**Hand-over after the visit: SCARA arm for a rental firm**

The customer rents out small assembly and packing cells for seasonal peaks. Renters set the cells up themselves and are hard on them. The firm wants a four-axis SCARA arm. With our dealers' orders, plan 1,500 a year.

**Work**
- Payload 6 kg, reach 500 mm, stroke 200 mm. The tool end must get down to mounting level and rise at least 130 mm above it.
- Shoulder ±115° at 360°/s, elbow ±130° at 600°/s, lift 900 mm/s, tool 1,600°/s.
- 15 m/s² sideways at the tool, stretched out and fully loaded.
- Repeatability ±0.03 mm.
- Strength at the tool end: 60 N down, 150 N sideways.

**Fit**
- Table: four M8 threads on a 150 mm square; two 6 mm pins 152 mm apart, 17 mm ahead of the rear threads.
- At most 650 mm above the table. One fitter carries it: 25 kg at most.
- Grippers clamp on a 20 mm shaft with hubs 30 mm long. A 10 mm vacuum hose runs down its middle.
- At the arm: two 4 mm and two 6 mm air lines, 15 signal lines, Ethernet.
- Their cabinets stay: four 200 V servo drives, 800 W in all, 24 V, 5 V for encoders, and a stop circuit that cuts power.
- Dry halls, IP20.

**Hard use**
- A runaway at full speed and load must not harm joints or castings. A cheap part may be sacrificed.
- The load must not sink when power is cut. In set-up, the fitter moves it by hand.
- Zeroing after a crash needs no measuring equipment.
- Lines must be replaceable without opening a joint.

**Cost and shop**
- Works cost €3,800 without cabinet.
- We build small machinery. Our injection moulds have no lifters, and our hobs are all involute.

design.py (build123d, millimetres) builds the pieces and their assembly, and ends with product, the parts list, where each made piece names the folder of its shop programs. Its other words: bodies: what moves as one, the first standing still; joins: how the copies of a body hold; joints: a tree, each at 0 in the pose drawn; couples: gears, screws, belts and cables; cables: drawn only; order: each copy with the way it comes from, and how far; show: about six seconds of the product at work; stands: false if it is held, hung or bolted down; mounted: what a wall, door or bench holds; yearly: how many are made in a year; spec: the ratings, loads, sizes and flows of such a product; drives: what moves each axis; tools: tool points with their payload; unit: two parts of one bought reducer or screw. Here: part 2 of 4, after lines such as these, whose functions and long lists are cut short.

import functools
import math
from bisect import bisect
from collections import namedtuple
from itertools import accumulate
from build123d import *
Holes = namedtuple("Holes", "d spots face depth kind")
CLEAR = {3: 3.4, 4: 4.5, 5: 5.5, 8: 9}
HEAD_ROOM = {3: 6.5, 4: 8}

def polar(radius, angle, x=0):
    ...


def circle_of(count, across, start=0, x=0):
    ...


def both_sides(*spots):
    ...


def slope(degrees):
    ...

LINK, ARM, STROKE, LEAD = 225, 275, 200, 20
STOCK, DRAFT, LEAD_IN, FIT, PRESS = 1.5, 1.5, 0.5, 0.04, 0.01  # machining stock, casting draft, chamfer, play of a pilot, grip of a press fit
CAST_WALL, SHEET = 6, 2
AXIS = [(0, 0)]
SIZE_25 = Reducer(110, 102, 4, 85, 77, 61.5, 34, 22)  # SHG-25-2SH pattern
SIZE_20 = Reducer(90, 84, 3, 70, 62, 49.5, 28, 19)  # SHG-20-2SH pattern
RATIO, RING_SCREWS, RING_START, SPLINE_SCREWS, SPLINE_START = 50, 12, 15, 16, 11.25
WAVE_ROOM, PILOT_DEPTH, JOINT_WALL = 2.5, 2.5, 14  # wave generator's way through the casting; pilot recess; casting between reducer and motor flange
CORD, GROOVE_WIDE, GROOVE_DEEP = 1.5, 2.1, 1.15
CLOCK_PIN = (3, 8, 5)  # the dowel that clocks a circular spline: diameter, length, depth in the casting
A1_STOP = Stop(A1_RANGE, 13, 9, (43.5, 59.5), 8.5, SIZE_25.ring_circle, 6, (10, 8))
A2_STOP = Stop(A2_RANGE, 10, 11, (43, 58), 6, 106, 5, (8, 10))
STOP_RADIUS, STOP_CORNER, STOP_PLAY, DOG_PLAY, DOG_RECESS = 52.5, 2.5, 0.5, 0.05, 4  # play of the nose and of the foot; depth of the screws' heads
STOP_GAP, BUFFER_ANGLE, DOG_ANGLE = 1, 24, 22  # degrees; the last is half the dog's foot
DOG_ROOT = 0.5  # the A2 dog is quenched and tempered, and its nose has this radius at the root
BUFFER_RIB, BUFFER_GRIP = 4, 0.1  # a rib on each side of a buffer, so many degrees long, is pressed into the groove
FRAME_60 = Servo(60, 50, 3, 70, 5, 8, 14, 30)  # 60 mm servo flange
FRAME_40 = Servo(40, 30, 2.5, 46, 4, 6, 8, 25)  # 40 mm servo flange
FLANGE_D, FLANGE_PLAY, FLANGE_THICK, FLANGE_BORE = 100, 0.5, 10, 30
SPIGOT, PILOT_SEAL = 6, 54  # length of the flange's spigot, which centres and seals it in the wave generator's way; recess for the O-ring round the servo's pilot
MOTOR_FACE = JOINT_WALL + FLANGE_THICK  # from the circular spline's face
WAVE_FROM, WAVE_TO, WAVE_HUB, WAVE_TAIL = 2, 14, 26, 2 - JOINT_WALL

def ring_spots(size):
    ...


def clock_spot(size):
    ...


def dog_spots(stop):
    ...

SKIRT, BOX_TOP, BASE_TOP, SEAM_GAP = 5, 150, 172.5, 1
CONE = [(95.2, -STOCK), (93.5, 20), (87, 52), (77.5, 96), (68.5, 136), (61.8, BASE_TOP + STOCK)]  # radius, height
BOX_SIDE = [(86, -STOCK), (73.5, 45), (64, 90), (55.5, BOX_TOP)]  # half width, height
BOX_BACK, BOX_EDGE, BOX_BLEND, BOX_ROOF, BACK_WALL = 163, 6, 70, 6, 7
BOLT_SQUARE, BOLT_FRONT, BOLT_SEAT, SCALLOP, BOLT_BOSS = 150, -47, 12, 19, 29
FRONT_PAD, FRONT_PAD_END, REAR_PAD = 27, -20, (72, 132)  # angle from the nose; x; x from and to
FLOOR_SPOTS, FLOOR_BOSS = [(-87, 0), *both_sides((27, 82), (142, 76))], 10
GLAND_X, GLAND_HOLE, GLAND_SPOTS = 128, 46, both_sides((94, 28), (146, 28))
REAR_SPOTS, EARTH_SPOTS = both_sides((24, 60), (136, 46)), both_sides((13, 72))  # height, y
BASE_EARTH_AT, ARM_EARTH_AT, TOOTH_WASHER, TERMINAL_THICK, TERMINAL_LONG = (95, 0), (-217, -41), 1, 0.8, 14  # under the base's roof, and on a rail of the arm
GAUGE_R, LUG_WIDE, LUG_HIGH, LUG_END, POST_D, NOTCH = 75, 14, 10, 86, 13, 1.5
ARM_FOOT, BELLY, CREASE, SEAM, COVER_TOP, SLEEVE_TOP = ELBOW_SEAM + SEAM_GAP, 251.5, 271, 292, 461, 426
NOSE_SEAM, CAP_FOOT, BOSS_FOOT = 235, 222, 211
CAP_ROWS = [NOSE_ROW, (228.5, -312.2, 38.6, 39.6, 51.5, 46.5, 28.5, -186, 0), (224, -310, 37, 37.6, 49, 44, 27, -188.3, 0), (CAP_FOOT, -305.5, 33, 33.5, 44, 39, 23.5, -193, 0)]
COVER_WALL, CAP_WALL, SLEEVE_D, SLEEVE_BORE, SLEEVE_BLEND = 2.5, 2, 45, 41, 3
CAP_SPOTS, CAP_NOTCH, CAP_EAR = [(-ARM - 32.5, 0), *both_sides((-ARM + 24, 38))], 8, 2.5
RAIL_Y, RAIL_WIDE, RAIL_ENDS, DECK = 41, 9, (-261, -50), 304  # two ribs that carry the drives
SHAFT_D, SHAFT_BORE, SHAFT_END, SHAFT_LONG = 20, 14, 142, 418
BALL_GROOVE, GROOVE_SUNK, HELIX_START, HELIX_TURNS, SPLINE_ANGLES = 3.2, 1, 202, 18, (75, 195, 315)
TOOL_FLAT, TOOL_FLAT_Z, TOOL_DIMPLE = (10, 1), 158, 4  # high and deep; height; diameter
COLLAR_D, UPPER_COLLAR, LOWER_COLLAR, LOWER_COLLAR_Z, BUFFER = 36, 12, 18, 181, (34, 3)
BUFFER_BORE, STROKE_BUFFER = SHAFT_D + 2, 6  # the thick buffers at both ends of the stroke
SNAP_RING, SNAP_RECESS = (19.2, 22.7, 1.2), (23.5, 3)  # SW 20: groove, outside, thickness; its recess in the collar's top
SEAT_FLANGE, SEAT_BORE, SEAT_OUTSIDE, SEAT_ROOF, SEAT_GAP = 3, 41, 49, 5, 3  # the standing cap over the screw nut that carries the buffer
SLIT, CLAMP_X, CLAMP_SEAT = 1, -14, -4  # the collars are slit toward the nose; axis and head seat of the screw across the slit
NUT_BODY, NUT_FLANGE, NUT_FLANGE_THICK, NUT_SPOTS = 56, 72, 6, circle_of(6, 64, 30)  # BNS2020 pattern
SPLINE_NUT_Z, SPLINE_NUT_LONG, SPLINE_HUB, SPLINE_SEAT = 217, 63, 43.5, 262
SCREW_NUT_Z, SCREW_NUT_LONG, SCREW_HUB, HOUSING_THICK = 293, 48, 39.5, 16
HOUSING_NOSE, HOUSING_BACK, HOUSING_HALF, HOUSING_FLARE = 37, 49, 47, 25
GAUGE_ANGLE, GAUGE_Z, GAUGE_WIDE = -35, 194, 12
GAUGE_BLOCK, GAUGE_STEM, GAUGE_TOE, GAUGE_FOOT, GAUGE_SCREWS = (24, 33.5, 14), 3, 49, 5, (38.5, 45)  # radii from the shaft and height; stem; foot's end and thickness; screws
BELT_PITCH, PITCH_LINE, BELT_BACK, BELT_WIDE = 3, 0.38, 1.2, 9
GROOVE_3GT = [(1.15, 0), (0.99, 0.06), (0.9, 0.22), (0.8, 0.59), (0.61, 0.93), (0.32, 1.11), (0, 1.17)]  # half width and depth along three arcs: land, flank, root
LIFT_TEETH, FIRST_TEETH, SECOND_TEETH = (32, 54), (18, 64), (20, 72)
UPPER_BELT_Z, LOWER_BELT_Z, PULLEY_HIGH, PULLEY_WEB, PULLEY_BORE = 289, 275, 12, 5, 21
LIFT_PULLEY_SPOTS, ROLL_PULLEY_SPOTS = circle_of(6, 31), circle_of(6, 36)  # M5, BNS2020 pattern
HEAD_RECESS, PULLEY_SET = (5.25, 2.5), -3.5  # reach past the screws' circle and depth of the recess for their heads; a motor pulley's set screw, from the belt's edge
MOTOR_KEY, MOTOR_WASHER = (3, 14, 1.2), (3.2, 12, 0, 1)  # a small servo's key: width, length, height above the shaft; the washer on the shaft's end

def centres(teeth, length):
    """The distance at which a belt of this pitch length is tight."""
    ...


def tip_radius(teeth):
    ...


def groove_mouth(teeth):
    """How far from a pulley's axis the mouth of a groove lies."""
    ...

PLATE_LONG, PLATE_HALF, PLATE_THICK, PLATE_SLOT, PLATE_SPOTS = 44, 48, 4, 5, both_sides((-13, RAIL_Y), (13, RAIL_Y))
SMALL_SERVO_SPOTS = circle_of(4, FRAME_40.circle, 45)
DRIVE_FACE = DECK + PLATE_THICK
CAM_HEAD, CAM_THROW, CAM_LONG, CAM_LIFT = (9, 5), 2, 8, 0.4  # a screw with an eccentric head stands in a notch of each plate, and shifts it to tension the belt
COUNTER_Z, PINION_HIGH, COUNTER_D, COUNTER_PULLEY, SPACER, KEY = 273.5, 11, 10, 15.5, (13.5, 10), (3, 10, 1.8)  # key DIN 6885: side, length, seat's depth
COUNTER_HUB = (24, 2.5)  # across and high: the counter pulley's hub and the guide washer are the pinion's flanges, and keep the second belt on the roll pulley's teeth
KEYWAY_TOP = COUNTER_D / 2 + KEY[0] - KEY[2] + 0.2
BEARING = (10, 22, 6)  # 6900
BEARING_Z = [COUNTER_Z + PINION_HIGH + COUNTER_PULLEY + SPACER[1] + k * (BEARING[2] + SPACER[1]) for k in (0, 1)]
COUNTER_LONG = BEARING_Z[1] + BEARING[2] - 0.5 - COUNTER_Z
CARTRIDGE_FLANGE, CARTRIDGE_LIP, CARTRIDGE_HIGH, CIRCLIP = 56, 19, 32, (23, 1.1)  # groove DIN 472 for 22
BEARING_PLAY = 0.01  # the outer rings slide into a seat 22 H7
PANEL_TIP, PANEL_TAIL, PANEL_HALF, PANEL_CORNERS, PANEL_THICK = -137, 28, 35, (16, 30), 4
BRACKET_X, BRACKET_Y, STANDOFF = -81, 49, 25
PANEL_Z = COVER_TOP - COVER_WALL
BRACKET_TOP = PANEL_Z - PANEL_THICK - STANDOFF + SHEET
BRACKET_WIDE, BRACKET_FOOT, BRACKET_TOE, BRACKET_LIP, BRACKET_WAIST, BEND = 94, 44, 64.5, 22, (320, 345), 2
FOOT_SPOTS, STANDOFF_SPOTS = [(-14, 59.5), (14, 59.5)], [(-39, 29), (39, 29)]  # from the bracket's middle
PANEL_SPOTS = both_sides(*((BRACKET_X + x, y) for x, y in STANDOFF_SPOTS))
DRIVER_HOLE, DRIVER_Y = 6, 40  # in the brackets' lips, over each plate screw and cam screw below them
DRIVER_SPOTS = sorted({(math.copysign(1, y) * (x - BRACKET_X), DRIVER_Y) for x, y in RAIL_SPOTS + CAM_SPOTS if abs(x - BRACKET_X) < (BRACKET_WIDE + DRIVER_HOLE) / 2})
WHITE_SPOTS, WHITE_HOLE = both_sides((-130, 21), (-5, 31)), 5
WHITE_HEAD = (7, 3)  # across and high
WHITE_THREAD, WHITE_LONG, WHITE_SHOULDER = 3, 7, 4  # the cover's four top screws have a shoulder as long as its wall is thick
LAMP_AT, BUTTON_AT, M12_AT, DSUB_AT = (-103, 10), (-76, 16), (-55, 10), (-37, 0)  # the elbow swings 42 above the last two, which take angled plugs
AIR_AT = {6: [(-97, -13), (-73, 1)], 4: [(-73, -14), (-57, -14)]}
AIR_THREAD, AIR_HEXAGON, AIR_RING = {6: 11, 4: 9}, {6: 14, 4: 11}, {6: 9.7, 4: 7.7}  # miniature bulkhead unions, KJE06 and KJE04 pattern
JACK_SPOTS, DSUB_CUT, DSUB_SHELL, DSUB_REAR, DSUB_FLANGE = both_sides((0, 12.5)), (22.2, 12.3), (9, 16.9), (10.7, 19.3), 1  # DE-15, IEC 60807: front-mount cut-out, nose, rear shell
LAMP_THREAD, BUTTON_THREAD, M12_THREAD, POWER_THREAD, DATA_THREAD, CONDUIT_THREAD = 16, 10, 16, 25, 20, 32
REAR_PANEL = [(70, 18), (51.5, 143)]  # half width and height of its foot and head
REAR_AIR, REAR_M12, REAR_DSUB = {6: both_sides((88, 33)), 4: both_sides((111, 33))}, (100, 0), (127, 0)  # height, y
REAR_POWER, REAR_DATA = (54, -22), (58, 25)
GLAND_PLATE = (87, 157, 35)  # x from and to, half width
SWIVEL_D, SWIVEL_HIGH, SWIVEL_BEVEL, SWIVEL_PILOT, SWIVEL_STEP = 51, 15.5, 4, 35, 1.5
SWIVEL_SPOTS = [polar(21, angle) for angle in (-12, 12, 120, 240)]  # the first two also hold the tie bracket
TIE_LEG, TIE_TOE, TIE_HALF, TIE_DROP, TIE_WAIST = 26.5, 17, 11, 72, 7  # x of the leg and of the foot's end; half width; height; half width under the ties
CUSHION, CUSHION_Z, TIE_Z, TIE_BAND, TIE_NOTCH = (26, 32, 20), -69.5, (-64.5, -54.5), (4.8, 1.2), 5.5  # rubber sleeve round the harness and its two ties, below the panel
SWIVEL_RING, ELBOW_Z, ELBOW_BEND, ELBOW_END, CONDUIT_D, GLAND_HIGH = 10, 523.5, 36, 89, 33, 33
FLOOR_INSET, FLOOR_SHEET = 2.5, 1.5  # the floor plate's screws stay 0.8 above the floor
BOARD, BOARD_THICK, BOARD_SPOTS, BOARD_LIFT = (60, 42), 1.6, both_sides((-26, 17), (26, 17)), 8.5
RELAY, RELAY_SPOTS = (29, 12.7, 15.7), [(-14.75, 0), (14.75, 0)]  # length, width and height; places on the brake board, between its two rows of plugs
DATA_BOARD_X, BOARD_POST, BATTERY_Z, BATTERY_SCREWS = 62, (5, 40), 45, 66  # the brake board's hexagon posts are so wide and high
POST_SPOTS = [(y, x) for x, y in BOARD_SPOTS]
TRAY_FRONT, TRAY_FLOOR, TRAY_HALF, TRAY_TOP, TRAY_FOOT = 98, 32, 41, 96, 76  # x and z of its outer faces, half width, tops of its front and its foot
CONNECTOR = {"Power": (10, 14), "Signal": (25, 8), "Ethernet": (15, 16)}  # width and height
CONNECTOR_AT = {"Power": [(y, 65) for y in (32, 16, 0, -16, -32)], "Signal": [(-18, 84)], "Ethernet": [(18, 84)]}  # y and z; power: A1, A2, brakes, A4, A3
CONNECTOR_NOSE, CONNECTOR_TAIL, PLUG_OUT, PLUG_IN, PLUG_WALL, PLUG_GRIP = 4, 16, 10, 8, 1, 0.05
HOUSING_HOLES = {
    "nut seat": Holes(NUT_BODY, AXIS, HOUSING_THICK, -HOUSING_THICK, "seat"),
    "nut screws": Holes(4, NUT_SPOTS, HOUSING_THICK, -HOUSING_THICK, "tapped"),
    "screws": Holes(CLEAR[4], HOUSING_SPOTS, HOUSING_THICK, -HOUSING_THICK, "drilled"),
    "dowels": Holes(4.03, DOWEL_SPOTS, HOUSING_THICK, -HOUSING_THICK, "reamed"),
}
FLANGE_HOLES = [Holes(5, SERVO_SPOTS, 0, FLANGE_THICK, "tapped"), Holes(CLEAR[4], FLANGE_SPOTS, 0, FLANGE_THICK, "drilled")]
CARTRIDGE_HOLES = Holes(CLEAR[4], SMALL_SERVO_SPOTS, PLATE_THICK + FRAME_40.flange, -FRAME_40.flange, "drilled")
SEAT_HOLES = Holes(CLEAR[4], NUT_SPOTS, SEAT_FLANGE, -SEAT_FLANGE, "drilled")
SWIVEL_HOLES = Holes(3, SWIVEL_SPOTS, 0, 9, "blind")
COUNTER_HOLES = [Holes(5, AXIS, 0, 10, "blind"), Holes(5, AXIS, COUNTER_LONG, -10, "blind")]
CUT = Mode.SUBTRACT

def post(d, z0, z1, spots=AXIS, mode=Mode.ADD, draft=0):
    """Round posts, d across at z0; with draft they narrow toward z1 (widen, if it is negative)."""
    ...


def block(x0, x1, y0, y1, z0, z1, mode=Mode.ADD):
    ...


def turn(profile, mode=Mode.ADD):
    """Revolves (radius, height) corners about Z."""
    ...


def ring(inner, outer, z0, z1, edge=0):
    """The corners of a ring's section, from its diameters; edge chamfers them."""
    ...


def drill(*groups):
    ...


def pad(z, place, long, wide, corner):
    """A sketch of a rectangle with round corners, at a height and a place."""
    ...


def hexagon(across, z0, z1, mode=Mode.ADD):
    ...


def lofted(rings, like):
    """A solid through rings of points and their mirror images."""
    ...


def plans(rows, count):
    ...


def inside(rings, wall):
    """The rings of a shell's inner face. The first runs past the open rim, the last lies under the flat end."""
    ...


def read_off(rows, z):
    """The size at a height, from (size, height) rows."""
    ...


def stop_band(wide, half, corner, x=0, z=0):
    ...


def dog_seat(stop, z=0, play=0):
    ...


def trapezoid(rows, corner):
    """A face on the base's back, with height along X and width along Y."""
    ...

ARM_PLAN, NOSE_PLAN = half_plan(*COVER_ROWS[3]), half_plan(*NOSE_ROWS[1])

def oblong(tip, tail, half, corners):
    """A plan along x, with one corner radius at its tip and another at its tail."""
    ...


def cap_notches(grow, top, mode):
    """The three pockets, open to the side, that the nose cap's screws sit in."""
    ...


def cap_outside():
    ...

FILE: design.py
@functools.cache
def cap_room():
    with BuildPart() as room:
        add(lofted(inside(plans(CAP_ROWS, 7), CAP_WALL), NOSE_PLAN))
        cap_notches(CAP_WALL - 0.4, NOSE_SEAM + 1, CUT)
        post(SLEEVE_BORE, BOSS_FOOT, CAP_FOOT + CAP_WALL + 1, [(-ARM, 0)], draft=-1.5)
        with BuildSketch(Plane.XY.offset(CAP_FOOT)):  # the gauge bracket's window
            with Locations(Pos(*polar(31, GAUGE_ANGLE, -ARM)) * Rot(0, 0, GAUGE_ANGLE)):
                RectangleRounded(22, GAUGE_WIDE + 1.5, 1.5)
        extrude(amount=CAP_WALL + 0.5)
        post(CLEAR[3], NOSE_SEAM - CAP_EAR, NOSE_SEAM + 0.5, CAP_SPOTS)
    return room.part


def make_nose_cap():
    with BuildPart() as cap:
        add(cap_outside())
        add(cap_room(), mode=CUT)
    return cap.part


# ================================================================ turned and milled pieces
SPACER_PROFILE = ring(COUNTER_D + 0.1, SPACER[0], 0, SPACER[1], 0.2)
OUTER_SPACER_PROFILE = ring(CARTRIDGE_LIP, BEARING[1] - 0.1, 0, SPACER[1], 0.2)
COUNTER_PULLEY_PROFILE = ring(COUNTER_D + 2 * PRESS, 2 * tip_radius(FIRST_TEETH[1]), 0, COUNTER_PULLEY, LEAD_IN)
LIGHTENING = Holes(10, circle_of(6, 36, 30), COUNTER_PULLEY, COUNTER_HUB[1] - COUNTER_PULLEY, "drilled")
KEY_Z = PINION_HIGH + COUNTER_PULLEY / 2


def flange_corners(size):
    """A motor flange's section, each run from a face inward: rim and bore from the servo's side, spigot from the other; and the O-ring's groove."""
    rim, spigot, pilot, bore, e = (FLANGE_D - FLANGE_PLAY) / 2, (size.wave + WAVE_ROOM - FIT) / 2, FRAME_60.pilot / 2, FLANGE_BORE / 2, LEAD_IN
    top, floor, middle = FLANGE_THICK + SPIGOT, FRAME_60.pilot_long + 0.5, FLANGE_THICK + SPIGOT / 2
    root = (size.wave + WAVE_ROOM) / 2 - GROOVE_DEEP
    return ([(rim - e, 0), (rim, e)],
            [(PILOT_SEAL / 2, 0), (PILOT_SEAL / 2, GROOVE_DEEP), (pilot + 0.3, GROOVE_DEEP), (pilot, GROOVE_DEEP + 0.3), (pilot, floor), (bore, floor), (bore, top)],
            [(spigot - e, top), (spigot, top - e), (spigot, FLANGE_THICK), (rim - e, FLANGE_THICK), (rim, FLANGE_THICK - e)],
            ring(2 * root, 2 * spigot + 1, middle - GROOVE_WIDE / 2, middle + GROOVE_WIDE / 2))


def motor_flange(size):  # z = 0 is the servo's face
    rim, bore, spigot, groove = flange_corners(size)
    with BuildPart() as flange:
        turn(rim + spigot[::-1] + bore[::-1])
        turn(groove, CUT)
        drill(*FLANGE_HOLES)
    return flange.part


def make_a1_motor_flange():
    return motor_flange(SIZE_25)


def make_a2_motor_flange():
    return motor_flange(SIZE_20)


def belt_grooves(teeth, z0, z1):
    """Cuts the round grooves for a 3GT belt, with a groove on +x."""
    mouth = groove_mouth(teeth)
    side = [(mouth - deep, half, z0) for half, deep in GROOVE_3GT]
    points = side + [(x, -y, z) for x, y, z in side[-2::-1]]
    arcs = [Edge.make_three_point_arc(points[a], points[(a + b) // 2], points[b]) for a, b in ((0, 2), (2, 4), (4, 8), (8, 10), (10, 12))]
    groove = Face(Wire([*arcs, Edge.make_three_point_arc(points[-1], (mouth + 1, 0, z0), points[0])]))
    extrude([groove.rotate(Axis.Z, 360 * k / teeth) for k in range(teeth)], z1 - z0, dir=(0, 0, 1), mode=CUT)


def nut_pulley_profile(teeth, hub, spots):
    """A cup that is located on a nut's hub; its web is at the top, under a recess for the screws' heads."""
    tip, cup, bore, web = tip_radius(teeth), hub / 2, PULLEY_BORE / 2, PULLEY_HIGH - PULLEY_WEB
    recess, floor = math.hypot(*spots[0]) + HEAD_RECESS[0], PULLEY_HIGH - HEAD_RECESS[1]
    return [(cup + LEAD_IN, 0), (tip - LEAD_IN, 0), (tip, LEAD_IN), (tip, PULLEY_HIGH - LEAD_IN), (tip - LEAD_IN, PULLEY_HIGH),
            (recess, PULLEY_HIGH), (recess, floor), (bore, floor), (bore, web), (cup, web), (cup, LEAD_IN)]


def nut_pulley(teeth, hub, spots):
    with BuildPart() as pulley:
        turn(nut_pulley_profile(teeth, hub, spots))
        belt_grooves(teeth, 0, PULLEY_HIGH)
        post(CLEAR[5], 0, PULLEY_HIGH, spots, CUT)
    return pulley.part


def make_lift_pulley():
    return nut_pulley(LIFT_TEETH[1], SCREW_HUB, LIFT_PULLEY_SPOTS)


def make_roll_pulley():
    return nut_pulley(SECOND_TEETH[1], SPLINE_HUB, ROLL_PULLEY_SPOTS)


def counter_hub_corners():
    """The counter pulley's underside, from the hub's end out to the rim."""
    r, high, tip, e = COUNTER_HUB[0] / 2, COUNTER_HUB[1], tip_radius(FIRST_TEETH[1]), LEAD_IN
    return [(r - e, 0), (r, e), (r, high), (tip - e, high), (tip, high + e)]


def make_counter_pulley():
    with BuildPart() as pulley:
        turn([COUNTER_PULLEY_PROFILE[0], *counter_hub_corners(), *COUNTER_PULLEY_PROFILE[3:]])
        belt_grooves(FIRST_TEETH[1], COUNTER_HUB[1], COUNTER_PULLEY)
        block(0, KEYWAY_TOP, -KEY[0] / 2, KEY[0] / 2, 0, COUNTER_PULLEY, CUT)
        drill(LIGHTENING)
    return pulley.part


def countershaft_profile():
    tip, r = tip_radius(SECOND_TEETH[0]), (COUNTER_D + PRESS) / 2  # 10 m5
    return [(0, 0), (tip - LEAD_IN, 0), (tip, LEAD_IN), (tip, PINION_HIGH), (r, PINION_HIGH), (r, COUNTER_LONG - LEAD_IN), (r - LEAD_IN, COUNTER_LONG), (0, COUNTER_LONG)]


def key_shape(mode):
    with BuildSketch(Plane.YZ.offset(COUNTER_D / 2 - KEY[2]), mode=Mode.PRIVATE) as outline:
        with Locations((0, KEY_Z)):
            SlotOverall(KEY[1], KEY[0], rotation=90)
    extrude(outline.sketch, KEY[0], mode=mode)


def make_countershaft():
    with BuildPart() as shaft:
        turn(countershaft_profile())
        belt_grooves(SECOND_TEETH[0], 0, PINION_HIGH)
        key_shape(CUT)
        drill(*COUNTER_HOLES)
    return shaft.part


def make_spacer():
    with BuildPart() as spacer:
        turn(SPACER_PROFILE)
    return spacer.part


def make_outer_spacer():
    with BuildPart() as spacer:
        turn(OUTER_SPACER_PROFILE)
    return spacer.part


def cartridge_profile():
    """The countershaft's bearing housing has a 40 mm servo's pilot and screw circle."""
    pilot, flange, seat, lip = (FRAME_40.pilot - FIT) / 2, CARTRIDGE_FLANGE / 2, (BEARING[1] + BEARING_PLAY) / 2, CARTRIDGE_LIP / 2
    top, floor, groove, e = CARTRIDGE_HOLES.face, BEARING_Z[0] - DECK, BEARING_Z[1] + BEARING[2] - DECK, LEAD_IN
    return [(lip, 0), (pilot - e, 0), (pilot, e), (pilot, PLATE_THICK), (flange, PLATE_THICK), (flange, top - e), (flange - e, top), (pilot, top), (pilot, CARTRIDGE_HIGH - e),
            (pilot - e, CARTRIDGE_HIGH), (seat + e, CARTRIDGE_HIGH), (seat, CARTRIDGE_HIGH - e), (seat, groove + CIRCLIP[1]), (CIRCLIP[0] / 2, groove + CIRCLIP[1]),
            (CIRCLIP[0] / 2, groove), (seat, groove), (seat, floor), (lip, floor)]


def make_bearing_cartridge():
    with BuildPart() as cartridge:
        turn(cartridge_profile())
        drill(CARTRIDGE_HOLES)
    return cartridge.part


def radial(angle, radius, z):
    """A place on the shaft's side, with its z pointing outward."""
    return Rot(0, 0, angle) * Pos(radius, 0, z) * Rot(0, 90, 0)


def clamp_seat(high):
    """Under the head of a collar's clamp screw, with z pointing out of the counterbore."""
    return Pos(CLAMP_X, CLAMP_SEAT, high / 2) * Rot(90, 0, 0)


def collar(high, mark=False, recess=None):
    with BuildPart() as body:
        turn(ring(SHAFT_D, COLLAR_D, 0, high, LEAD_IN))
        block(-COLLAR_D, 0, -SLIT / 2, SLIT / 2, 0, high, CUT)
        with Locations(clamp_seat(high)):
            for d, to in ((HEAD_ROOM[4], COLLAR_D), (CLEAR[4], CLAMP_SEAT), (4, -COLLAR_D)):
                post(d, 0, to, mode=CUT)
        if mark:
            with Locations(radial(GAUGE_ANGLE, 0, GAUGE_Z - LOWER_COLLAR_Z)):
                post(4, 0, COLLAR_D, mode=CUT)
        if recess:
            post(recess[0], high - recess[1], high, mode=CUT)
    return body.part


def make_upper_collar():
    return collar(UPPER_COLLAR, recess=SNAP_RECESS)


def make_lower_collar():  # with a screw whose socket is the zero mark of A3 and A4, and whose tip keys the collar to the shaft
    return collar(LOWER_COLLAR, mark=True)


SEAT_Z = DECK + HOUSING_THICK + NUT_FLANGE_THICK
SEAT_HIGH = SCREW_NUT_Z + SCREW_NUT_LONG + SEAT_GAP + SEAT_ROOF - SEAT_Z


def buffer_seat_profile():
    flange, bore, outside, way, roof, e = NUT_FLANGE / 2, SEAT_BORE / 2, SEAT_OUTSIDE / 2, BUFFER_BORE / 2, SEAT_HIGH - SEAT_ROOF, LEAD_IN
    return [(bore + e, 0), (flange, 0), (flange, SEAT_FLANGE), (outside, SEAT_FLANGE), (outside, SEAT_HIGH - e), (outside - e, SEAT_HIGH), (way, SEAT_HIGH), (way, roof), (bore, roof), (bore, e)]


def make_buffer_seat():
    with BuildPart() as seat:
        turn(buffer_seat_profile())
        drill(SEAT_HOLES)
    return seat.part


def swivel_collar_profile():
    bore, pilot, r = CONDUIT_THREAD / 2, (SWIVEL_PILOT - 0.3) / 2, SWIVEL_D / 2
    return [(bore, -SWIVEL_STEP), (pilot, -SWIVEL_STEP), (pilot, 0), (r, 0), (r, SWIVEL_HIGH - SWIVEL_BEVEL), (r - SWIVEL_BEVEL, SWIVEL_HIGH), (bore, SWIVEL_HIGH)]


def make_swivel_collar():
    with BuildPart() as body:
        turn(swivel_collar_profile())  # M32 x 1.5
        drill(SWIVEL_HOLES)
    return body.part


def housing_outline():
    with BuildSketch(mode=Mode.PRIVATE) as outline:
        Circle(HOUSING_NOSE)
        flank = polar(HOUSING_NOSE, 90 + HOUSING_FLARE)
        shoulder = (flank[0] + (HOUSING_HALF - flank[1]) / slope(HOUSING_FLARE), HOUSING_HALF)
        side = [flank, shoulder, (HOUSING_BACK, HOUSING_HALF)]
        Polygon(*[(x, -y) for x, y in side], *side[::-1], align=None)
        fillet(outline.vertices().filter_by(lambda v: abs(v.Y) > HOUSING_HALF - 0.01), 6)
    return outline.sketch


def make_nut_housing():
    with BuildPart() as housing:
        extrude(housing_outline(), HOUSING_THICK)
        drill(*HOUSING_HOLES.values())
    return housing.part


def dog_nose(stop):
    return stop_band(stop.groove - 2 * STOP_PLAY, stop.nose, 1)


def dog_high(stop):
    return stop.thick + SEAM_GAP + stop.deep - STOP_PLAY


def dog_holes(stop):
    return {"screws' heads": Holes(HEAD_ROOM[4], dog_spots(stop), stop.thick, -DOG_RECESS, "flat"), "screws": Holes(CLEAR[4], dog_spots(stop), stop.thick, -stop.thick, "drilled")}


def stop_dog(stop, root=0):
    with BuildPart() as dog:
        extrude(dog_seat(stop, play=DOG_PLAY), stop.thick, dir=(0, 0, 1))
        extrude(dog_nose(stop), dog_high(stop), dir=(0, 0, 1))
        if root:
            fillet(dog.faces().filter_by(Plane.XY).sort_by(Axis.Z)[1].inner_wires()[0].edges(), root)
        drill(*dog_holes(stop).values())
    return dog.part


def make_a1_stop_dog():
    return stop_dog(A1_STOP)


def make_a2_stop_dog():
    return stop_dog(A2_STOP, DOG_ROOT)


def stop_buffer(stop):
    with BuildPart() as buffer:
        with BuildSketch():
            add(stop_band(stop.buffer[0], BUFFER_ANGLE / 2, 1.5))
            add(stop_band(stop.groove + BUFFER_GRIP, BUFFER_RIB / 2, 0.5))
        extrude(amount=stop.buffer[1])
    return buffer.part

def make_a1_stop_buffer():
    return stop_buffer(A1_STOP)


def make_a2_stop_buffer():
    return stop_buffer(A2_STOP)


def gauge_bracket_outline():
    """The bracket from the side: x runs outward from the shaft, y upward from the gauge's axis."""
    (inner, outer, high), top = GAUGE_BLOCK, NOSE_SEAM - GAUGE_Z
    stem = outer - GAUGE_STEM
    with BuildSketch(mode=Mode.PRIVATE) as outline:
        Polygon((inner, -high / 2), (outer, -high / 2), (outer, top - GAUGE_FOOT), (GAUGE_TOE, top - GAUGE_FOOT), (GAUGE_TOE, top), (stem, top), (stem, high / 2), (inner, high / 2), align=None)
        fillet(outline.vertices().filter_by(lambda v: (round(v.X, 3), round(v.Y, 3)) in ((outer, top - GAUGE_FOOT), (stem, high / 2))), 2.1)
    return outline.sketch


def make_gauge_bracket():
    with BuildPart() as bracket:
        extrude(gauge_bracket_outline(), GAUGE_WIDE / 2, both=True)
        with Locations(Plane.YZ):
            post(8, GAUGE_BLOCK[0], GAUGE_BLOCK[1], mode=CUT)
        with Locations(Plane.XZ.offset(GAUGE_Z - NOSE_SEAM)):
            post(CLEAR[3], 0, GAUGE_FOOT, [(r, 0) for r in GAUGE_SCREWS], CUT)
    return bracket.part


# ================================================================ sheet pieces
STANDOFF_HOLE = {3: 4.2, 4: 7.1}
BATTERY_SPOTS = both_sides((0, BATTERY_SCREWS / 2))


def cut_out(d, *spots):
    with Locations(*spots):
        Circle(d / 2, mode=CUT)


def cut_dsub(x, y):
    with Locations((x, y)):
        RectangleRounded(DSUB_CUT[1], DSUB_CUT[0], 2, mode=CUT)
        SlotCenterToCenter(math.dist(*JACK_SPOTS), CLEAR[3], rotation=90, mode=CUT)


def make_motor_plate():
    with BuildPart() as plate:
        with BuildSketch():
            RectangleRounded(PLATE_LONG, 2 * PLATE_HALF, 4)
            cut_out(FRAME_40.pilot, *AXIS)
            with Locations(*PLATE_SPOTS):
                SlotCenterToCenter(PLATE_SLOT, CLEAR[4], mode=CUT)
            with Locations((0, -PLATE_HALF)):
                SlotCenterToCenter(2 * (PLATE_HALF - RAIL_Y + CAM_THROW), CAM_HEAD[0] + 0.3, rotation=90, mode=CUT)
        extrude(amount=PLATE_THICK)
        post(3, 0, PLATE_THICK, POST_SPOTS, CUT)
        post(4, 0, PLATE_THICK, SMALL_SERVO_SPOTS, CUT)
    return plate.part


def make_floor_plate():
    radius, half = (read_off(rows, SKIRT) - FLOOR_INSET for rows in (CONE, BOX_SIDE))
    with BuildPart() as plate:
        with BuildSketch() as outline:
            Circle(radius)
            with Locations(((BOX_BACK - FLOOR_INSET) / 2, 0)):
                RectangleRounded(BOX_BACK - FLOOR_INSET, 2 * half, BOX_EDGE)
            for side in (-1, 1):  # clear of the four pads
                Polygon(*[(x, side * y) for x, y in (polar(130, 181 - FRONT_PAD), polar(72, 181 - FRONT_PAD), (FRONT_PAD_END + 2, 54), (FRONT_PAD_END + 2, 130))[::side]], align=None, mode=CUT)
                with Locations((sum(REAR_PAD) / 2, side * (BOLT_SQUARE / 2 + 4))):
                    RectangleRounded(REAR_PAD[1] - REAR_PAD[0] + 3, BOLT_BOSS + 11, 4, mode=CUT)
            cut_out(CLEAR[4], *FLOOR_SPOTS)
            cut_out(STANDOFF_HOLE[3], *[(DATA_BOARD_X + x, y) for x, y in BOARD_SPOTS])
        extrude(amount=FLOOR_SHEET)
    return plate.part


def make_rear_panel():
    """Height runs along x."""
    with BuildPart() as panel:
        with BuildSketch():
            add(trapezoid(REAR_PANEL, 5))
            cut_out(CLEAR[4], *REAR_SPOTS)
            for tube, spots in REAR_AIR.items():
                cut_out(AIR_THREAD[tube] + 0.3, *spots)
            for thread, spot in ((M12_THREAD, REAR_M12), (POWER_THREAD, REAR_POWER), (DATA_THREAD, REAR_DATA)):
                cut_out(thread + 0.3, spot)
            cut_dsub(*REAR_DSUB)
        extrude(amount=SHEET)
    return panel.part


def make_gland_plate():
    x0, x1, half = GLAND_PLATE
    with BuildPart() as plate:
        with BuildSketch():
            with Locations(((x0 + x1) / 2, 0)):
                RectangleRounded(x1 - x0, 2 * half, 6)
            cut_out(CLEAR[4], *GLAND_SPOTS)
            cut_out(CONDUIT_THREAD + 0.3, (GLAND_X, 0))
        extrude(amount=SHEET)
    return plate.part


def make_arm_panel():
    with BuildPart() as panel:
        with BuildSketch():
            add(oblong(PANEL_TIP, PANEL_TAIL, PANEL_HALF, PANEL_CORNERS))
            cut_out(CLEAR[4], *PANEL_SPOTS)
            cut_out(CLEAR[3], *SWIVEL_SPOTS)
            cut_out(SWIVEL_PILOT, *AXIS)
            for tube, spots in AIR_AT.items():
                cut_out(AIR_THREAD[tube] + 0.3, *spots)
            for thread, spot in ((LAMP_THREAD, LAMP_AT), (BUTTON_THREAD, BUTTON_AT), (M12_THREAD, M12_AT)):
                cut_out(thread + 0.3, spot)
            cut_dsub(*DSUB_AT)
        extrude(amount=PANEL_THICK)
        post(WHITE_THREAD, 0, PANEL_THICK, WHITE_SPOTS, CUT)
    return panel.part


def make_tie_bracket():
    """An L of sheet under the arm panel, with two waists that the harness is tied to; z = 0 is the panel's underside."""
    with BuildPart() as bracket:
        with BuildSketch(Plane.XZ) as section:
            Polygon((TIE_TOE, 0), (TIE_TOE, -SHEET), (TIE_LEG, -SHEET), (TIE_LEG, -TIE_DROP), (TIE_LEG + SHEET, -TIE_DROP), (TIE_LEG + SHEET, 0), align=None)
            for radius, corner in ((BEND, (TIE_LEG, -SHEET)), (BEND + SHEET, (TIE_LEG + SHEET, 0))):
                fillet(section.vertices().sort_by_distance(corner)[0], radius)
        extrude(amount=TIE_HALF, both=True)
        for z, side in both_sides(*((z, 1) for z in TIE_Z)):
            block(TIE_LEG, TIE_LEG + SHEET, side * TIE_WAIST, side * TIE_HALF, z - TIE_NOTCH / 2, z + TIE_NOTCH / 2, CUT)
        post(CLEAR[3], -SHEET, 0, SWIVEL_SPOTS[:2], CUT)
    return bracket.part


def tray_front(place):
    """Cuts the holes of the tray's front; place gives the sketch's point for a y and a z."""
    cut_out(STANDOFF_HOLE[3], *[place(y, BATTERY_Z) for _, y in BATTERY_SPOTS])
    for kind, (wide, high) in CONNECTOR.items():
        with Locations(*[place(y, z) for y, z in CONNECTOR_AT[kind]]):
            Rectangle(wide + 0.2, high + 0.2, mode=CUT)


def tray_foot(place):
    """Cuts the holes for the two round sockets, whose nuts clamp the tray to the rear panel."""
    for d, (z, y) in ((POWER_THREAD, REAR_POWER), (DATA_THREAD, REAR_DATA)):
        cut_out(d + 0.3, place(-y, z))


def make_connector_tray():
    x0, x1, z0 = TRAY_FRONT, BOX_BACK, TRAY_FLOOR
    with BuildPart() as tray:
        for x, top, holes in ((x0, TRAY_TOP, tray_front), (x1 - SHEET, TRAY_FOOT, tray_foot)):
            with BuildSketch(Plane.YZ.offset(x)):
                with Locations((0, z0)):
                    Rectangle(2 * TRAY_HALF, top - z0, align=(Align.CENTER, Align.MIN))
                holes(lambda y, z: (y, z))
            extrude(amount=SHEET)
        block(x0, x1, -TRAY_HALF, TRAY_HALF, z0, z0 + SHEET)
        for radius, z in ((BEND, z0 + SHEET), (BEND + SHEET, z0)):
            fillet(tray.edges().filter_by(Axis.Y).filter_by_position(Axis.Z, z - 0.1, z + 0.1), radius)
    return tray.part


def make_panel_bracket():
    """A Z of sheet: foot outward on the frame, leg, and a lip inward under the arm panel."""
    y0, y1 = BRACKET_Y, BRACKET_Y + SHEET
    with BuildPart() as bracket:
        with BuildSketch(Plane.YZ) as section:
            Polygon((BRACKET_TOE, SEAM), (BRACKET_TOE, SEAM + SHEET), (y1, SEAM + SHEET), (y1, BRACKET_TOP), (BRACKET_LIP, BRACKET_TOP),
                    (BRACKET_LIP, BRACKET_TOP - SHEET), (y0, BRACKET_TOP - SHEET), (y0, SEAM), align=None)
            for radius, corners in ((BEND, [(y1, SEAM + SHEET), (y0, BRACKET_TOP - SHEET)]), (BEND + SHEET, [(y0, SEAM), (y1, BRACKET_TOP)])):
                fillet(section.vertices().filter_by(lambda v: (round(v.X, 1), round(v.Y, 1)) in corners), radius)
        extrude(amount=BRACKET_WIDE / 2, both=True)
        with BuildSketch(Plane.XZ):
            side = [(BRACKET_FOOT / 2, SEAM), (BRACKET_FOOT / 2, BRACKET_WAIST[0]), (BRACKET_WIDE / 2, BRACKET_WAIST[1]), (BRACKET_WIDE / 2, BRACKET_TOP)]
            Polygon(*side, *[(-x, z) for x, z in side[::-1]], align=None)
        extrude(amount=-BRACKET_TOE, mode=Mode.INTERSECT)
        post(CLEAR[4], SEAM, SEAM + SHEET, FOOT_SPOTS, CUT)
        post(STANDOFF_HOLE[4], BRACKET_TOP - SHEET, BRACKET_TOP, STANDOFF_SPOTS, CUT)
        post(DRIVER_HOLE, BRACKET_TOP - SHEET, BRACKET_TOP, DRIVER_SPOTS, CUT)
    return bracket.part


def make_buffer():
    with BuildPart() as buffer:
        turn(ring(BUFFER_BORE, BUFFER[0], 0, BUFFER[1]))
    return buffer.part


def make_stroke_buffer():
    with BuildPart() as buffer:
        turn(ring(BUFFER_BORE, BUFFER[0], 0, STROKE_BUFFER))
    return buffer.part


def bare_board():
    with BuildPart() as board:
        with BuildSketch():
            RectangleRounded(*BOARD, 2)
            cut_out(3.2, *BOARD_SPOTS)
        extrude(amount=BOARD_THICK)
    return board.part


def make_data_board():
    return bare_board()


def make_brake_board():
    return bare_board()


# ================================================================ bought units
def vee_race(radius, z, play):
    """The raceway by which one ring of a unit carries the other."""
    return [(radius + play, z - 2.5), (radius + play + 2.5, z), (radius + play, z + 2.5)]


def seal_radii(size):
    """Where the O-rings lie: in the circular spline's face, in the flexspline's flange, and on the motor flange's spigot."""
    way = (size.wave + WAVE_ROOM) / 2
    return way + 1.75, size.pilot / 2 + 3.25, way - CORD / 2


def make_circular_spline(size):  # with the crossed roller bearing's inner ring; z = 0 is its mounting face
    bore, r, top, seal = (size.wave + WAVE_ROOM) / 2, size.pilot / 2 - FIT / 2, size.height - 4, seal_radii(size)[0]
    with BuildPart() as spline:
        turn([(bore, 0), (r - LEAD_IN, 0), (r, LEAD_IN), *vee_race(r, size.height - 11, 0), (r, top), (bore, top)])
        turn(ring(2 * seal - GROOVE_WIDE, 2 * seal + GROOVE_WIDE, 0, GROOVE_DEEP), CUT)
        post(size.screw, 0, 2 * size.screw + 1, circle_of(SPLINE_SCREWS, size.spline_circle, SPLINE_START), CUT)
        post(CLOCK_PIN[0] + 0.03, 0, CLOCK_PIN[1] - CLOCK_PIN[2] + 1, clock_spot(size), CUT)
    return spline.part


def make_flexspline(size):  # with the crossed roller bearing's outer ring
    cup, r, out, top, seal = size.wave / 2 + 0.05, size.pilot / 2, (size.outside - FIT) / 2, size.height, seal_radii(size)[1]
    foot = top - size.ring
    with BuildPart() as flexspline:
        turn([(cup, WAVE_FROM), (cup + 1.1, WAVE_FROM), (cup + 1.1, WAVE_TO), (cup + 0.5, WAVE_TO + 1), (cup + 0.5, top - 3), (r + 0.03, top - 3), *vee_race(r, top - 11, 0.03)[::-1], (r + 0.03, foot),
              (out, foot), (out, top - LEAD_IN), (out - LEAD_IN, top), (r, top), (r, top - 2.2), (cup, top - 2.2)])
        turn(ring(2 * seal - GROOVE_WIDE, 2 * seal + GROOVE_WIDE, top - GROOVE_DEEP, top), CUT)
        post(CLEAR[size.screw], foot, top, ring_spots(size), CUT)
    return flexspline.part


def make_wave_generator(size):
    r, hub, shaft, end = size.wave / 2, WAVE_HUB / 2, FRAME_60.shaft / 2, FRAME_60.reach - MOTOR_FACE
    with BuildPart() as wave:
        turn([(shaft + LEAD_IN, WAVE_TAIL), (hub, WAVE_TAIL), (hub, WAVE_FROM + 3), (r - 7, WAVE_FROM + 3), (r - 7, WAVE_FROM), (r, WAVE_FROM), (r, WAVE_TO - 1), (r - 1, WAVE_TO),
              (CLEAR[5] / 2, WAVE_TO), (CLEAR[5] / 2, end), (shaft, end), (shaft, WAVE_TAIL + LEAD_IN)])
        block(0, shaft + 2.3, -2.5, 2.5, WAVE_TAIL, end, CUT)  # keyway DIN 6885
    return wave.part


def servo_plugs(frame, long):
    """Middles of the power and the encoder plug on a servo's +x side."""
    x, y = frame.square / 2 + 5, frame.square / 5
    return (x, y, -0.6 * long), (x, -y, 11 - long)


def make_servo(frame, long):  # stator, housing and encoder; z = 0 is the flange, and the shaft points up
    with BuildPart() as servo:
        with BuildSketch() as square:
            Rectangle(frame.square, frame.square)
            chamfer(square.vertices(), frame.square / 20)
        extrude(amount=-long)
        with Locations(*circle_of(4, frame.circle + 8, 45)):
            block(-2 - frame.screw * 1.1, 2 + frame.screw * 1.1, -2 - frame.screw * 1.1, 2 + frame.screw * 1.1, -long, -frame.flange, CUT)
        post(CLEAR[frame.screw], -long, 0, circle_of(4, frame.circle, 45), CUT)
        post(HEAD_ROOM[4] + 1.5 * (frame.screw - 4), -long, -frame.flange, circle_of(4, frame.circle, 45), CUT)
        post(frame.pilot - FIT, 0, frame.pilot_long)
        for x, y, z in servo_plugs(frame, long):
            block(x - 6, x + 5, y - 5, y + 5, z - 8, z + 8)
        post(frame.shaft + 0.06, 12 - long, frame.pilot_long, mode=CUT)
        post(frame.square / 2 + 1, -0.62 * long - 0.1, -13.9, mode=CUT)
    return servo.part


def make_rotor(frame, long):
    r = frame.shaft / 2
    with BuildPart() as rotor:
        turn([(0, 13 - long), (r, 13 - long), (r, frame.reach - LEAD_IN), (r - LEAD_IN, frame.reach), (0, frame.reach)])
        post(frame.square / 2, -0.62 * long, -14)
        if frame is FRAME_60:
            block(0, r + 2, -2.5, 2.5, frame.reach - 17, frame.reach - 1)  # key
            post(5, frame.reach - 10, frame.reach, mode=CUT)
        else:
            wide, long, high = MOTOR_KEY
            block(-r - high, 0, -wide / 2, wide / 2, frame.reach - 1 - long, frame.reach - 1)  # key
            post(3, frame.reach - 7, frame.reach, mode=CUT)
    return rotor.part


MOTOR_SHAFT_END = DRIVE_FACE - FRAME_40.reach


def make_motor_pulley(teeth):  # flanged and keyed; its hub ends with the motor's shaft, on the end washer; z = 0 is the belt's lower edge
    tip = tip_radius(teeth)
    with BuildPart() as pulley:
        post(2 * tip, -0.5, BELT_WIDE + 0.5)
        belt_grooves(teeth, -0.5, BELT_WIDE + 0.5)
        for z in (-1.5, BELT_WIDE + 0.5):
            post(2 * tip + 4, z, z + 1)
        post(17, MOTOR_SHAFT_END - UPPER_BELT_Z, -1.5)
        post(FRAME_40.shaft, -8, BELT_WIDE + 2, mode=CUT)
        block(0, FRAME_40.shaft / 2 + MOTOR_KEY[2] + 0.2, -MOTOR_KEY[0] / 2, MOTOR_KEY[0] / 2, -8, BELT_WIDE + 2, CUT)
        with Locations(radial(180, 0, PULLEY_SET)):
            post(3, 0, 9, mode=CUT)
    return pulley.part


def make_belt(teeth, length):  # the large pulley is at the origin and the small one on +x; the teeth are left off
    far = centres(teeth, length)
    with BuildPart() as belt:
        with BuildSketch():
            for grow, mode in ((BELT_BACK, Mode.ADD), (0, CUT)):
                small, large = (tip_radius(n) + grow for n in teeth)
                angle = math.degrees(math.acos((large - small) / far))
                with BuildLine():
                    back = ThreePointArc(polar(large, angle), (-large, 0), polar(large, -angle))
                    front = ThreePointArc(polar(small, -angle, far), (far + small, 0), polar(small, angle, far))
                    Line(back @ 1, front @ 0)
                    Line(front @ 1, back @ 0)
                make_face(mode=mode)
        extrude(amount=BELT_WIDE)
    return belt.part


def spline_tracks(d, z0, z1, mode):
    post(d, z0, z1, [polar(SHAFT_D / 2 - 0.8 + BALL_GROOVE / 2, a) for a in SPLINE_ANGLES], mode)


def make_shaft():  # z = 0 is the tool end, ground to 20 h7; a tool's hub covers its lowest 30, and so stays under the gauge
    r, track = SHAFT_D / 2 - 0.01, SHAFT_D / 2 - GROOVE_SUNK + BALL_GROOVE / 2
    with BuildPart(mode=Mode.PRIVATE) as groove:
        with BuildLine() as path:
            Helix(LEAD, LEAD, track)
        with BuildSketch(Plane.XZ):
            with Locations((track, 0)):
                Circle(BALL_GROOVE / 2)
        sweep(path=path.line, is_frenet=True)
    with BuildPart() as shaft:
        turn(ring(SHAFT_BORE, 2 * r, 0, SHAFT_LONG, LEAD_IN))
        for k in range(HELIX_TURNS):
            add(Pos(0, 0, HELIX_START - SHAFT_END + k * LEAD) * Rot(0, 0, 225) * groove.part, mode=CUT)
        spline_tracks(BALL_GROOVE, -1, SHAFT_LONG + 1, CUT)
        flat = TOOL_FLAT_Z - SHAFT_END
        block(-r, r, -r - 1, TOOL_FLAT[1] - r, flat - TOOL_FLAT[0] / 2, flat + TOOL_FLAT[0] / 2, CUT)
        with Locations(radial(175, r + 0.1, flat)):
            post(TOOL_DIMPLE, 0, -1.5, mode=CUT, draft=45)
        with Locations(radial(GAUGE_ANGLE, 0, GAUGE_Z - SHAFT_END)):  # for the zero mark's tip
            post(4.1, 0, SHAFT_D, mode=CUT)
        turn(ring(SNAP_RING[0], SHAFT_D + 1, SHAFT_LONG - SNAP_RECESS[1], SHAFT_LONG - SNAP_RECESS[1] + SNAP_RING[2] + 0.1), CUT)
    return shaft.part


SPLINE_RING_Z, SCREW_RING_Z = SPLINE_SEAT - SPLINE_NUT_Z, DECK + HOUSING_THICK - SCREW_NUT_Z  # the flanges' undersides, on their nuts


def make_screw_nut():
    r = SCREW_HUB / 2 - FIT / 2
    with BuildPart() as nut:
        turn([(SHAFT_D / 2 + 0.02, 0), (r - LEAD_IN, 0), (r, LEAD_IN), *vee_race(r, SCREW_RING_Z - 5, 0), (r, SCREW_NUT_LONG), (SHAFT_D / 2 + 0.02, SCREW_NUT_LONG)])
        post(5, 0, 9, LIFT_PULLEY_SPOTS, CUT)
    return nut.part


def make_spline_nut():
    r, tail = SPLINE_HUB / 2 - FIT / 2, SPLINE_NUT_LONG / 3
    with BuildPart() as nut:
        spline_tracks(BALL_GROOVE - 0.06, 0, SPLINE_NUT_LONG, Mode.ADD)
        turn([(SHAFT_D / 2 + 0.02, 0), (BUFFER[0] / 2, 0), (BUFFER[0] / 2, tail), (r, tail), *vee_race(r, SPLINE_RING_Z - 5, 0), (r, SPLINE_NUT_LONG - LEAD_IN),
              (r - LEAD_IN, SPLINE_NUT_LONG), (SHAFT_D / 2 + 0.02, SPLINE_NUT_LONG)])
        post(5, SPLINE_NUT_LONG - 9, SPLINE_NUT_LONG, ROLL_PULLEY_SPOTS, CUT)
    return nut.part


def make_nut_ring(hub):  # the flanged outer ring of a nut's angular contact bearings; z = 0 is under the flange
    r, body = hub / 2 + 0.03, (NUT_BODY - FIT) / 2
    with BuildPart() as outer:
        turn([(r, -15), (body - LEAD_IN, -15), (body, LEAD_IN - 15), (body, 0), (NUT_FLANGE / 2, 0), (NUT_FLANGE / 2, NUT_FLANGE_THICK), (r, NUT_FLANGE_THICK), *vee_race(r, -5, 0)[::-1]])
        post(CLEAR[4], 0, NUT_FLANGE_THICK, NUT_SPOTS, CUT)
    return outer.part


def make_gauge_cartridge():  # z = 0 is under its head; the pin ends in a 90 degree point, which centres in a vee or in the zero mark's socket
    with BuildPart() as gauge:
        turn([(0, -12.5), (0.3, -12.5), (2, -10.8), (2.5, -10.8), (2.5, -LUG_HIGH), (4, -LUG_HIGH), (4, 0), (5.25, 0), (5.25, 6), (4.25, 7), (0, 7)])
    return gauge.part


CONDUIT_BORE = 26


def conduit_socket(z0, z1):
    """The end of a fitting that grips the corrugated conduit, with its four latch windows."""
    turn([(CONDUIT_BORE / 2, z0), (16, z0), (22, z0 + 6), (22, z1 - 10), (22.5, z1 - 9), (22.5, z1 - 1.5), (21, z1), (CONDUIT_D / 2 + 0.3, z1), (CONDUIT_D / 2 + 0.3, z1 - 20), (CONDUIT_BORE / 2, z1 - 22)])
    with PolarLocations(21.5, 4, 45):
        block(-2.5, 2.5, -7, 7, z1 - 7.5, z1 - 4, CUT)
    for angle in (-12, -4, 4, 12):  # grip ribs between the windows
        with PolarLocations(22.5, 4, angle):
            block(-0.8, 0.5, -0.6, 0.6, z1 - 14, z1 - 2)


def make_gland():  # M32 x 1.5; z = 0 is on the plate
    with BuildPart() as gland:
        hexagon(46, 13, GLAND_HIGH)
        turn([(0, 0), (25, 0), (25, GLAND_HIGH - 3), (22, GLAND_HIGH), (0, GLAND_HIGH)], Mode.INTERSECT)
        turn([(0, -10), (CONDUIT_THREAD / 2, -10), (CONDUIT_THREAD / 2, 0), (25, 0), (25, 8), (22.5, 9), (22.5, 13), (0, 13)])
        post(CONDUIT_BORE, -10, GLAND_HIGH, mode=CUT)
        post(CONDUIT_D + 0.6, GLAND_HIGH - 20, GLAND_HIGH, mode=CUT)
    return gland.part


def make_swivel_ring():  # the elbow's metal thread, M32 x 1.5, with a bell mouth; z = 0 is on the collar
    with BuildPart() as swivel:
        turn([(CONDUIT_BORE / 2, -7), (CONDUIT_BORE / 2 + 0.5, -9), (CONDUIT_BORE / 2 + 2, -11), (CONDUIT_THREAD / 2, -11), (CONDUIT_THREAD / 2, 0), (20.5, 0), (22, 2), (22, 7), (20, SWIVEL_RING), (15.05, SWIVEL_RING),
              *vee_race(15, 5, 0.05)[::-1], (15.05, 1), (CONDUIT_BORE / 2, 1)])
    return swivel.part


SWIVEL_Z = PANEL_Z + SWIVEL_HIGH


def make_elbow():
    rise = ELBOW_Z - SWIVEL_Z
    with BuildPart(mode=Mode.PRIVATE) as socket:
        conduit_socket(ELBOW_BEND, ELBOW_END)
    with BuildPart() as elbow:
        turn([(CONDUIT_BORE / 2, 1.1), (15, 1.1), *vee_race(15, 5, 0), (15, SWIVEL_RING + 0.1), (19.5, SWIVEL_RING + 0.1), (20.5, 12), (20.5, 18.5), (19, 20), (0, 20), (0, 1.1)])
        post(CONDUIT_BORE, 0, rise - ELBOW_BEND, mode=CUT)
        with PolarLocations(20.5, 2, 90):  # windows of the clip that holds it on its ring
            block(-1.5, 1, -5, 5, 13.5, 17, CUT)
        for d, mode in ((30.5, Mode.ADD), (CONDUIT_BORE, CUT)):
            revolve(Face(Wire.make_circle(d / 2, Plane.XY.offset(rise - ELBOW_BEND))), Axis((ELBOW_BEND, 0, rise - ELBOW_BEND), (0, 1, 0)), 90, mode=mode)
        add(Pos(0, 0, rise) * Rot(0, 90, 0) * socket.part)
    return elbow.part


def make_air_fitting(tube):  # z = 0 is the panel's outer face, as on all that follow
    with BuildPart() as fitting:
        hexagon(AIR_HEXAGON[tube], 0, 9)
        post(AIR_THREAD[tube], -12, 0)
        post(tube + 2, -14, 12)
        for z in (12, -14.2):  # a release ring at each end
            post(AIR_RING[tube], z, z + 1.2)
        post(tube, -15, 14, mode=CUT)
    return fitting.part


def make_air_plug(tube):
    top = 28 + tube
    with BuildPart() as plug:
        turn([(0, 0), (tube / 2 - 0.5, 0), (tube / 2, 0.5), (tube / 2, top - 11), (tube / 2 + 1.1, top - 10), (tube / 2 + 1.1, top - 0.5), (tube / 2 + 0.6, top), (0, top)])
    return plug.part


def make_lamp():
    with BuildPart() as lamp:
        post(29, 0, 17)
        fillet(lamp.edges().sort_by(Axis.Z)[-1], 13)
        post(LAMP_THREAD, -12, 0)
        block(-4, 4, -3, 3, -16, -12)
    return lamp.part


def make_brake_button():
    with BuildPart() as button:
        turn([(0, -14), (BUTTON_THREAD / 2, -14), (BUTTON_THREAD / 2, 0), (6.5, 0), (6.5, 5), (3, 6), (3, 13), (4.5, 13), (4.5, 16.5), (4, 17), (0, 17)])
    return button.part


def make_round_socket(thread, d, long, pins):
    with BuildPart() as socket:
        hexagon(thread + 3, 0, 2.5) if pins == 8 else post(d, 0, 3)
        turn([(0, -12), (thread / 2, -12), (thread / 2, 0), (d / 2 - 2, 0), (d / 2 - 2, long * 0.35), (d / 2 - 0.5, long * 0.4), (d / 2 - 0.5, long - 1), (d / 2 - 1.5, long), (d / 2 - 3, long), (d / 2 - 3, 4), (0, 4)])
        post(1.2, 4, long - 2, circle_of(pins, d * 0.42))
    return socket.part


def make_dsub():  # its flange lies on the panel
    with BuildPart() as dsub:
        extrude(pad(0, (0, 0), 12.5, 30.8, 1), DSUB_FLANGE)
        extrude(pad(0, (0, 0), *DSUB_SHELL, 2), 6 + DSUB_FLANGE)
        extrude(pad(-12, (0, 0), *DSUB_REAR, 2), 12)
        post(3.1, 0, DSUB_FLANGE, JACK_SPOTS, CUT)
        post(1, 3, 8, [(row * 2, (k - 2) * 2.3 + 0.55 * (-1) ** row) for row in (-1, 0, 1) for k in range(5)], CUT)
    return dsub.part


def make_jack_post():
    with BuildPart() as jack:
        hexagon(4.8, 0, 5)
        post(3, -8, 0)
        post(2.3, 1.5, 5, mode=CUT)
    return jack.part


def make_dust_cap():
    with BuildPart() as cap:
        extrude(pad(0, (0, 0), 17, DSUB_SHELL[1] + 2, 3), 18)
        extrude(pad(0, (0, 0), *(size - 0.1 for size in DSUB_SHELL), 1.95), 16, mode=CUT)  # 0.1 tight on the shell
    return cap.part


def make_ring_terminal():
    with BuildPart() as terminal:
        post(8, 0, TERMINAL_THICK)
        block(0, 7, -1.5, 1.5, 0, TERMINAL_THICK)
        with Locations(Plane.YZ):
            post(4, 6, TERMINAL_LONG, [(0, 2)])
        post(4.3, 0, TERMINAL_THICK, mode=CUT)
    return terminal.part


def make_cable_tie():  # round the harness's cushion and a waist of the tie bracket
    wide, thick = TIE_BAND
    leg = CUSHION[1] / 2 + SHEET
    with BuildPart() as tie:
        with BuildSketch():
            for grow, mode in ((thick, Mode.ADD), (0, CUT)):
                r, corner = CUSHION[1] / 2 + grow, (leg + grow, TIE_WAIST + grow)
                angle = math.degrees(math.atan2(*corner[::-1]) + math.acos(r / math.hypot(*corner)))
                with BuildLine():
                    back = ThreePointArc(polar(r, angle), (-r, 0), polar(r, -angle))
                    Polyline(back @ 1, (corner[0], -corner[1]), corner, back @ 0)
                make_face(mode=mode)
        extrude(amount=wide / 2, both=True)
        block(leg + thick / 2, leg + 6, -3, 3, -wide / 2 - 1, wide / 2 + 1)
    return tie.part


def make_connector(kind):  # snaps into the tray from behind; z = 0 is the tray's front face, and its mouth points up
    wide, high = CONNECTOR[kind]
    with BuildPart() as socket:
        extrude(pad(-CONNECTOR_TAIL, (0, 0), wide, high, 0), CONNECTOR_TAIL + CONNECTOR_NOSE)
        extrude(pad(-SHEET, (0, 0), wide + 2, high + 2, 0), -1.5)
        for side in (-1, 1):
            barb = [(side * x, -1.5, z) for x, z in ((wide / 2, 0), (wide / 2 + 0.5, 0), (wide / 2, CONNECTOR_NOSE - 1))]
            extrude(Face(Wire.make_polygon(barb)), 3, dir=(0, 1, 0))
        add(plug_body(kind), mode=CUT)
    return socket.part


def plug_body(kind, grip=0):
    """The part of a plug that enters its socket; one cut corner is its key."""
    wide, high = CONNECTOR[kind]
    with BuildPart(mode=Mode.PRIVATE) as body:
        with BuildSketch(Plane.XY.offset(CONNECTOR_NOSE)) as outline:
            Rectangle(wide - 2 * PLUG_WALL + grip, high - 2 * PLUG_WALL)
            chamfer(outline.vertices().sort_by_distance((wide, high))[0], 2)
        extrude(amount=-PLUG_IN)
    return body.part


def make_connector_plug(kind):
    wide, high = CONNECTOR[kind]
    with BuildPart() as plug:
        add(plug_body(kind, PLUG_GRIP))
        extrude(pad(CONNECTOR_NOSE, (0, 0), wide, high - 2 * PLUG_WALL, 1), PLUG_OUT)
    return plug.part


def make_cam_screw():  # z = 0 is under its head
    with BuildPart() as screw:
        turn([*shank(4, CAM_LONG), (0, 0)])
        post(CAM_HEAD[0], 0, CAM_HEAD[1], [(0, CAM_THROW)])
        with BuildSketch(Plane.XY.offset(CAM_HEAD[1])):
            with Locations((0, CAM_THROW)):
                RegularPolygon(1.5, 6, major_radius=False)
        extrude(amount=-3, mode=CUT)
    return screw.part


def make_board_post():
    with BuildPart() as spacer:
        hexagon(BOARD_POST[0], 0, BOARD_POST[1])
        post(3, -6, 0)
        post(3, BOARD_POST[1] - 7, BOARD_POST[1], mode=CUT)
    return spacer.part


def make_relay():  # z = 0 is on the board; its pins are left off
    with BuildPart() as relay:
        extrude(pad(0, (0, 0), *RELAY[:2], 0.5), RELAY[2])
    return relay.part


def make_snap_ring():
    with BuildPart() as clip:
        turn(ring(*SNAP_RING[:2], 0, SNAP_RING[2]))
        block(0, SNAP_RING[1], -1, 1, 0, SNAP_RING[2], CUT)
    return clip.part


CELL_D, CELL_LONG = 14.4, 50


def make_battery():
    with BuildPart() as cell:
        turn([(0, 0), (CELL_D / 2, 0), (CELL_D / 2, CELL_LONG - 1), (2.5, CELL_LONG - 1), (2.5, CELL_LONG), (0, CELL_LONG)])
    return cell.part


def make_battery_holder():
    with BuildPart() as holder:
        extrude(pad(0, (0, 0), 10, BATTERY_SCREWS + 8, 3), 2)
        block(-8.5, 8.5, -CELL_LONG / 2 - 3, CELL_LONG / 2 + 3, 0, 11.6)
        with Locations(Plane.XZ):
            post(CELL_D, -CELL_LONG / 2, CELL_LONG / 2, [(0, 2 + CELL_D / 2)], CUT)
        post(CLEAR[3], 0, 2, BATTERY_SPOTS, CUT)
    return holder.part

# ================================================================ standard parts
WASHER_4, WASHER_5, WASHER_8, SHAFT_WASHER, GUIDE = (4.3, 9, 0, 0.8), (5.3, 15, 0, 1.2), (8.4, 15, 0, 1.6), (5.3, 13, 0, 1.2), (5.3, 25, 0, 1.5)
LOCK_WASHER = {3: (5.5, 0.45), 4: (7, 0.5), 5: (9, 0.6)}  # serrated conical washers, Schnorr S pattern: outside, and thickness pressed flat


def shank(d, long, top=0):
    e = min(0.12 * d, 0.6)
    return [(0, -long), (d / 2 - e, -long), (d / 2, e - long), (d / 2, top)]


@functools.cache
def make_cap_screw(d, long):  # ISO 4762
    head, key = {3: (5.5, 2.5), 4: (7, 3), 5: (8.5, 4), 8: (13, 6)}[d]
    with BuildPart() as screw:
        turn([*shank(d, long), (head / 2, 0), (head / 2, 0.9 * d), (head / 2 - 0.09 * d, d), (0, d)])
        hexagon(key, 0.45 * d, d, CUT)
    return screw.part


@functools.cache
def make_button_screw(d, long):  # ISO 7380
    r, high = 0.95 * d, 0.55 * d
    with BuildPart() as screw:
        turn([*shank(d, long), (r, 0), (r, 0.15 * high), (0.9 * r, 0.4 * high), (0.45 * r, high), (0, high)])
        hexagon(0.63 * d, 0.4 * high, high, CUT)
    return screw.part


@functools.cache
def make_locked_screw(make_screw, d, long):  # with a captive lock washer, for a grip under one diameter; z = 0 is under the washer
    (across, thick), plain = LOCK_WASHER[d], make_screw(d, long)
    with BuildPart() as screw:
        turn(ring(d, across, 0, thick, thick / 4))
        with Locations((0, 0, thick)):
            add(plain)
    return screw.part


def make_shoulder_screw():  # z = 0 is under its shoulder, which stands on the arm panel and keeps the head from squeezing the cover
    head, high = WHITE_HEAD
    with BuildPart() as screw:
        turn([*shank(WHITE_THREAD, WHITE_LONG), (WHITE_SHOULDER / 2, 0), (WHITE_SHOULDER / 2, COVER_WALL), (head / 2, COVER_WALL),
              (head / 2, COVER_WALL + high - 0.4), (head / 2 - 0.4, COVER_WALL + high), (0, COVER_WALL + high)])
        hexagon(2, COVER_WALL + high - 2, COVER_WALL + high, CUT)
    return screw.part


def make_set_screw(d, long):  # ISO 4026
    with BuildPart() as screw:
        turn([*shank(d, long), (0, 0)])
        hexagon(d / 2, -0.45 * d, 0, CUT)
    return screw.part


def make_floor_bolt():  # ISO 4762 M8; the end that stands in the floor is left off
    return make_cap_screw(8, BOLT_SEAT + WASHER_8[3])


def make_pin(d, long):
    with BuildPart() as pin:
        turn([(0, 0), (0.4 * d, 0), (d / 2, d / 10), (d / 2, long - d / 10), (0.4 * d, long), (0, long)])
    return pin.part


@functools.cache
def make_sleeve(bore, outside, z0, z1):  # washers, inserts, standoffs and bearing rings
    with BuildPart() as sleeve:
        turn(ring(bore, outside, z0, z1))
    return sleeve.part


@functools.cache
def make_nut(d, across, high):
    with BuildPart() as nut:
        hexagon(across, 0, high)
        post(d, 0, high, mode=CUT)
    return nut.part
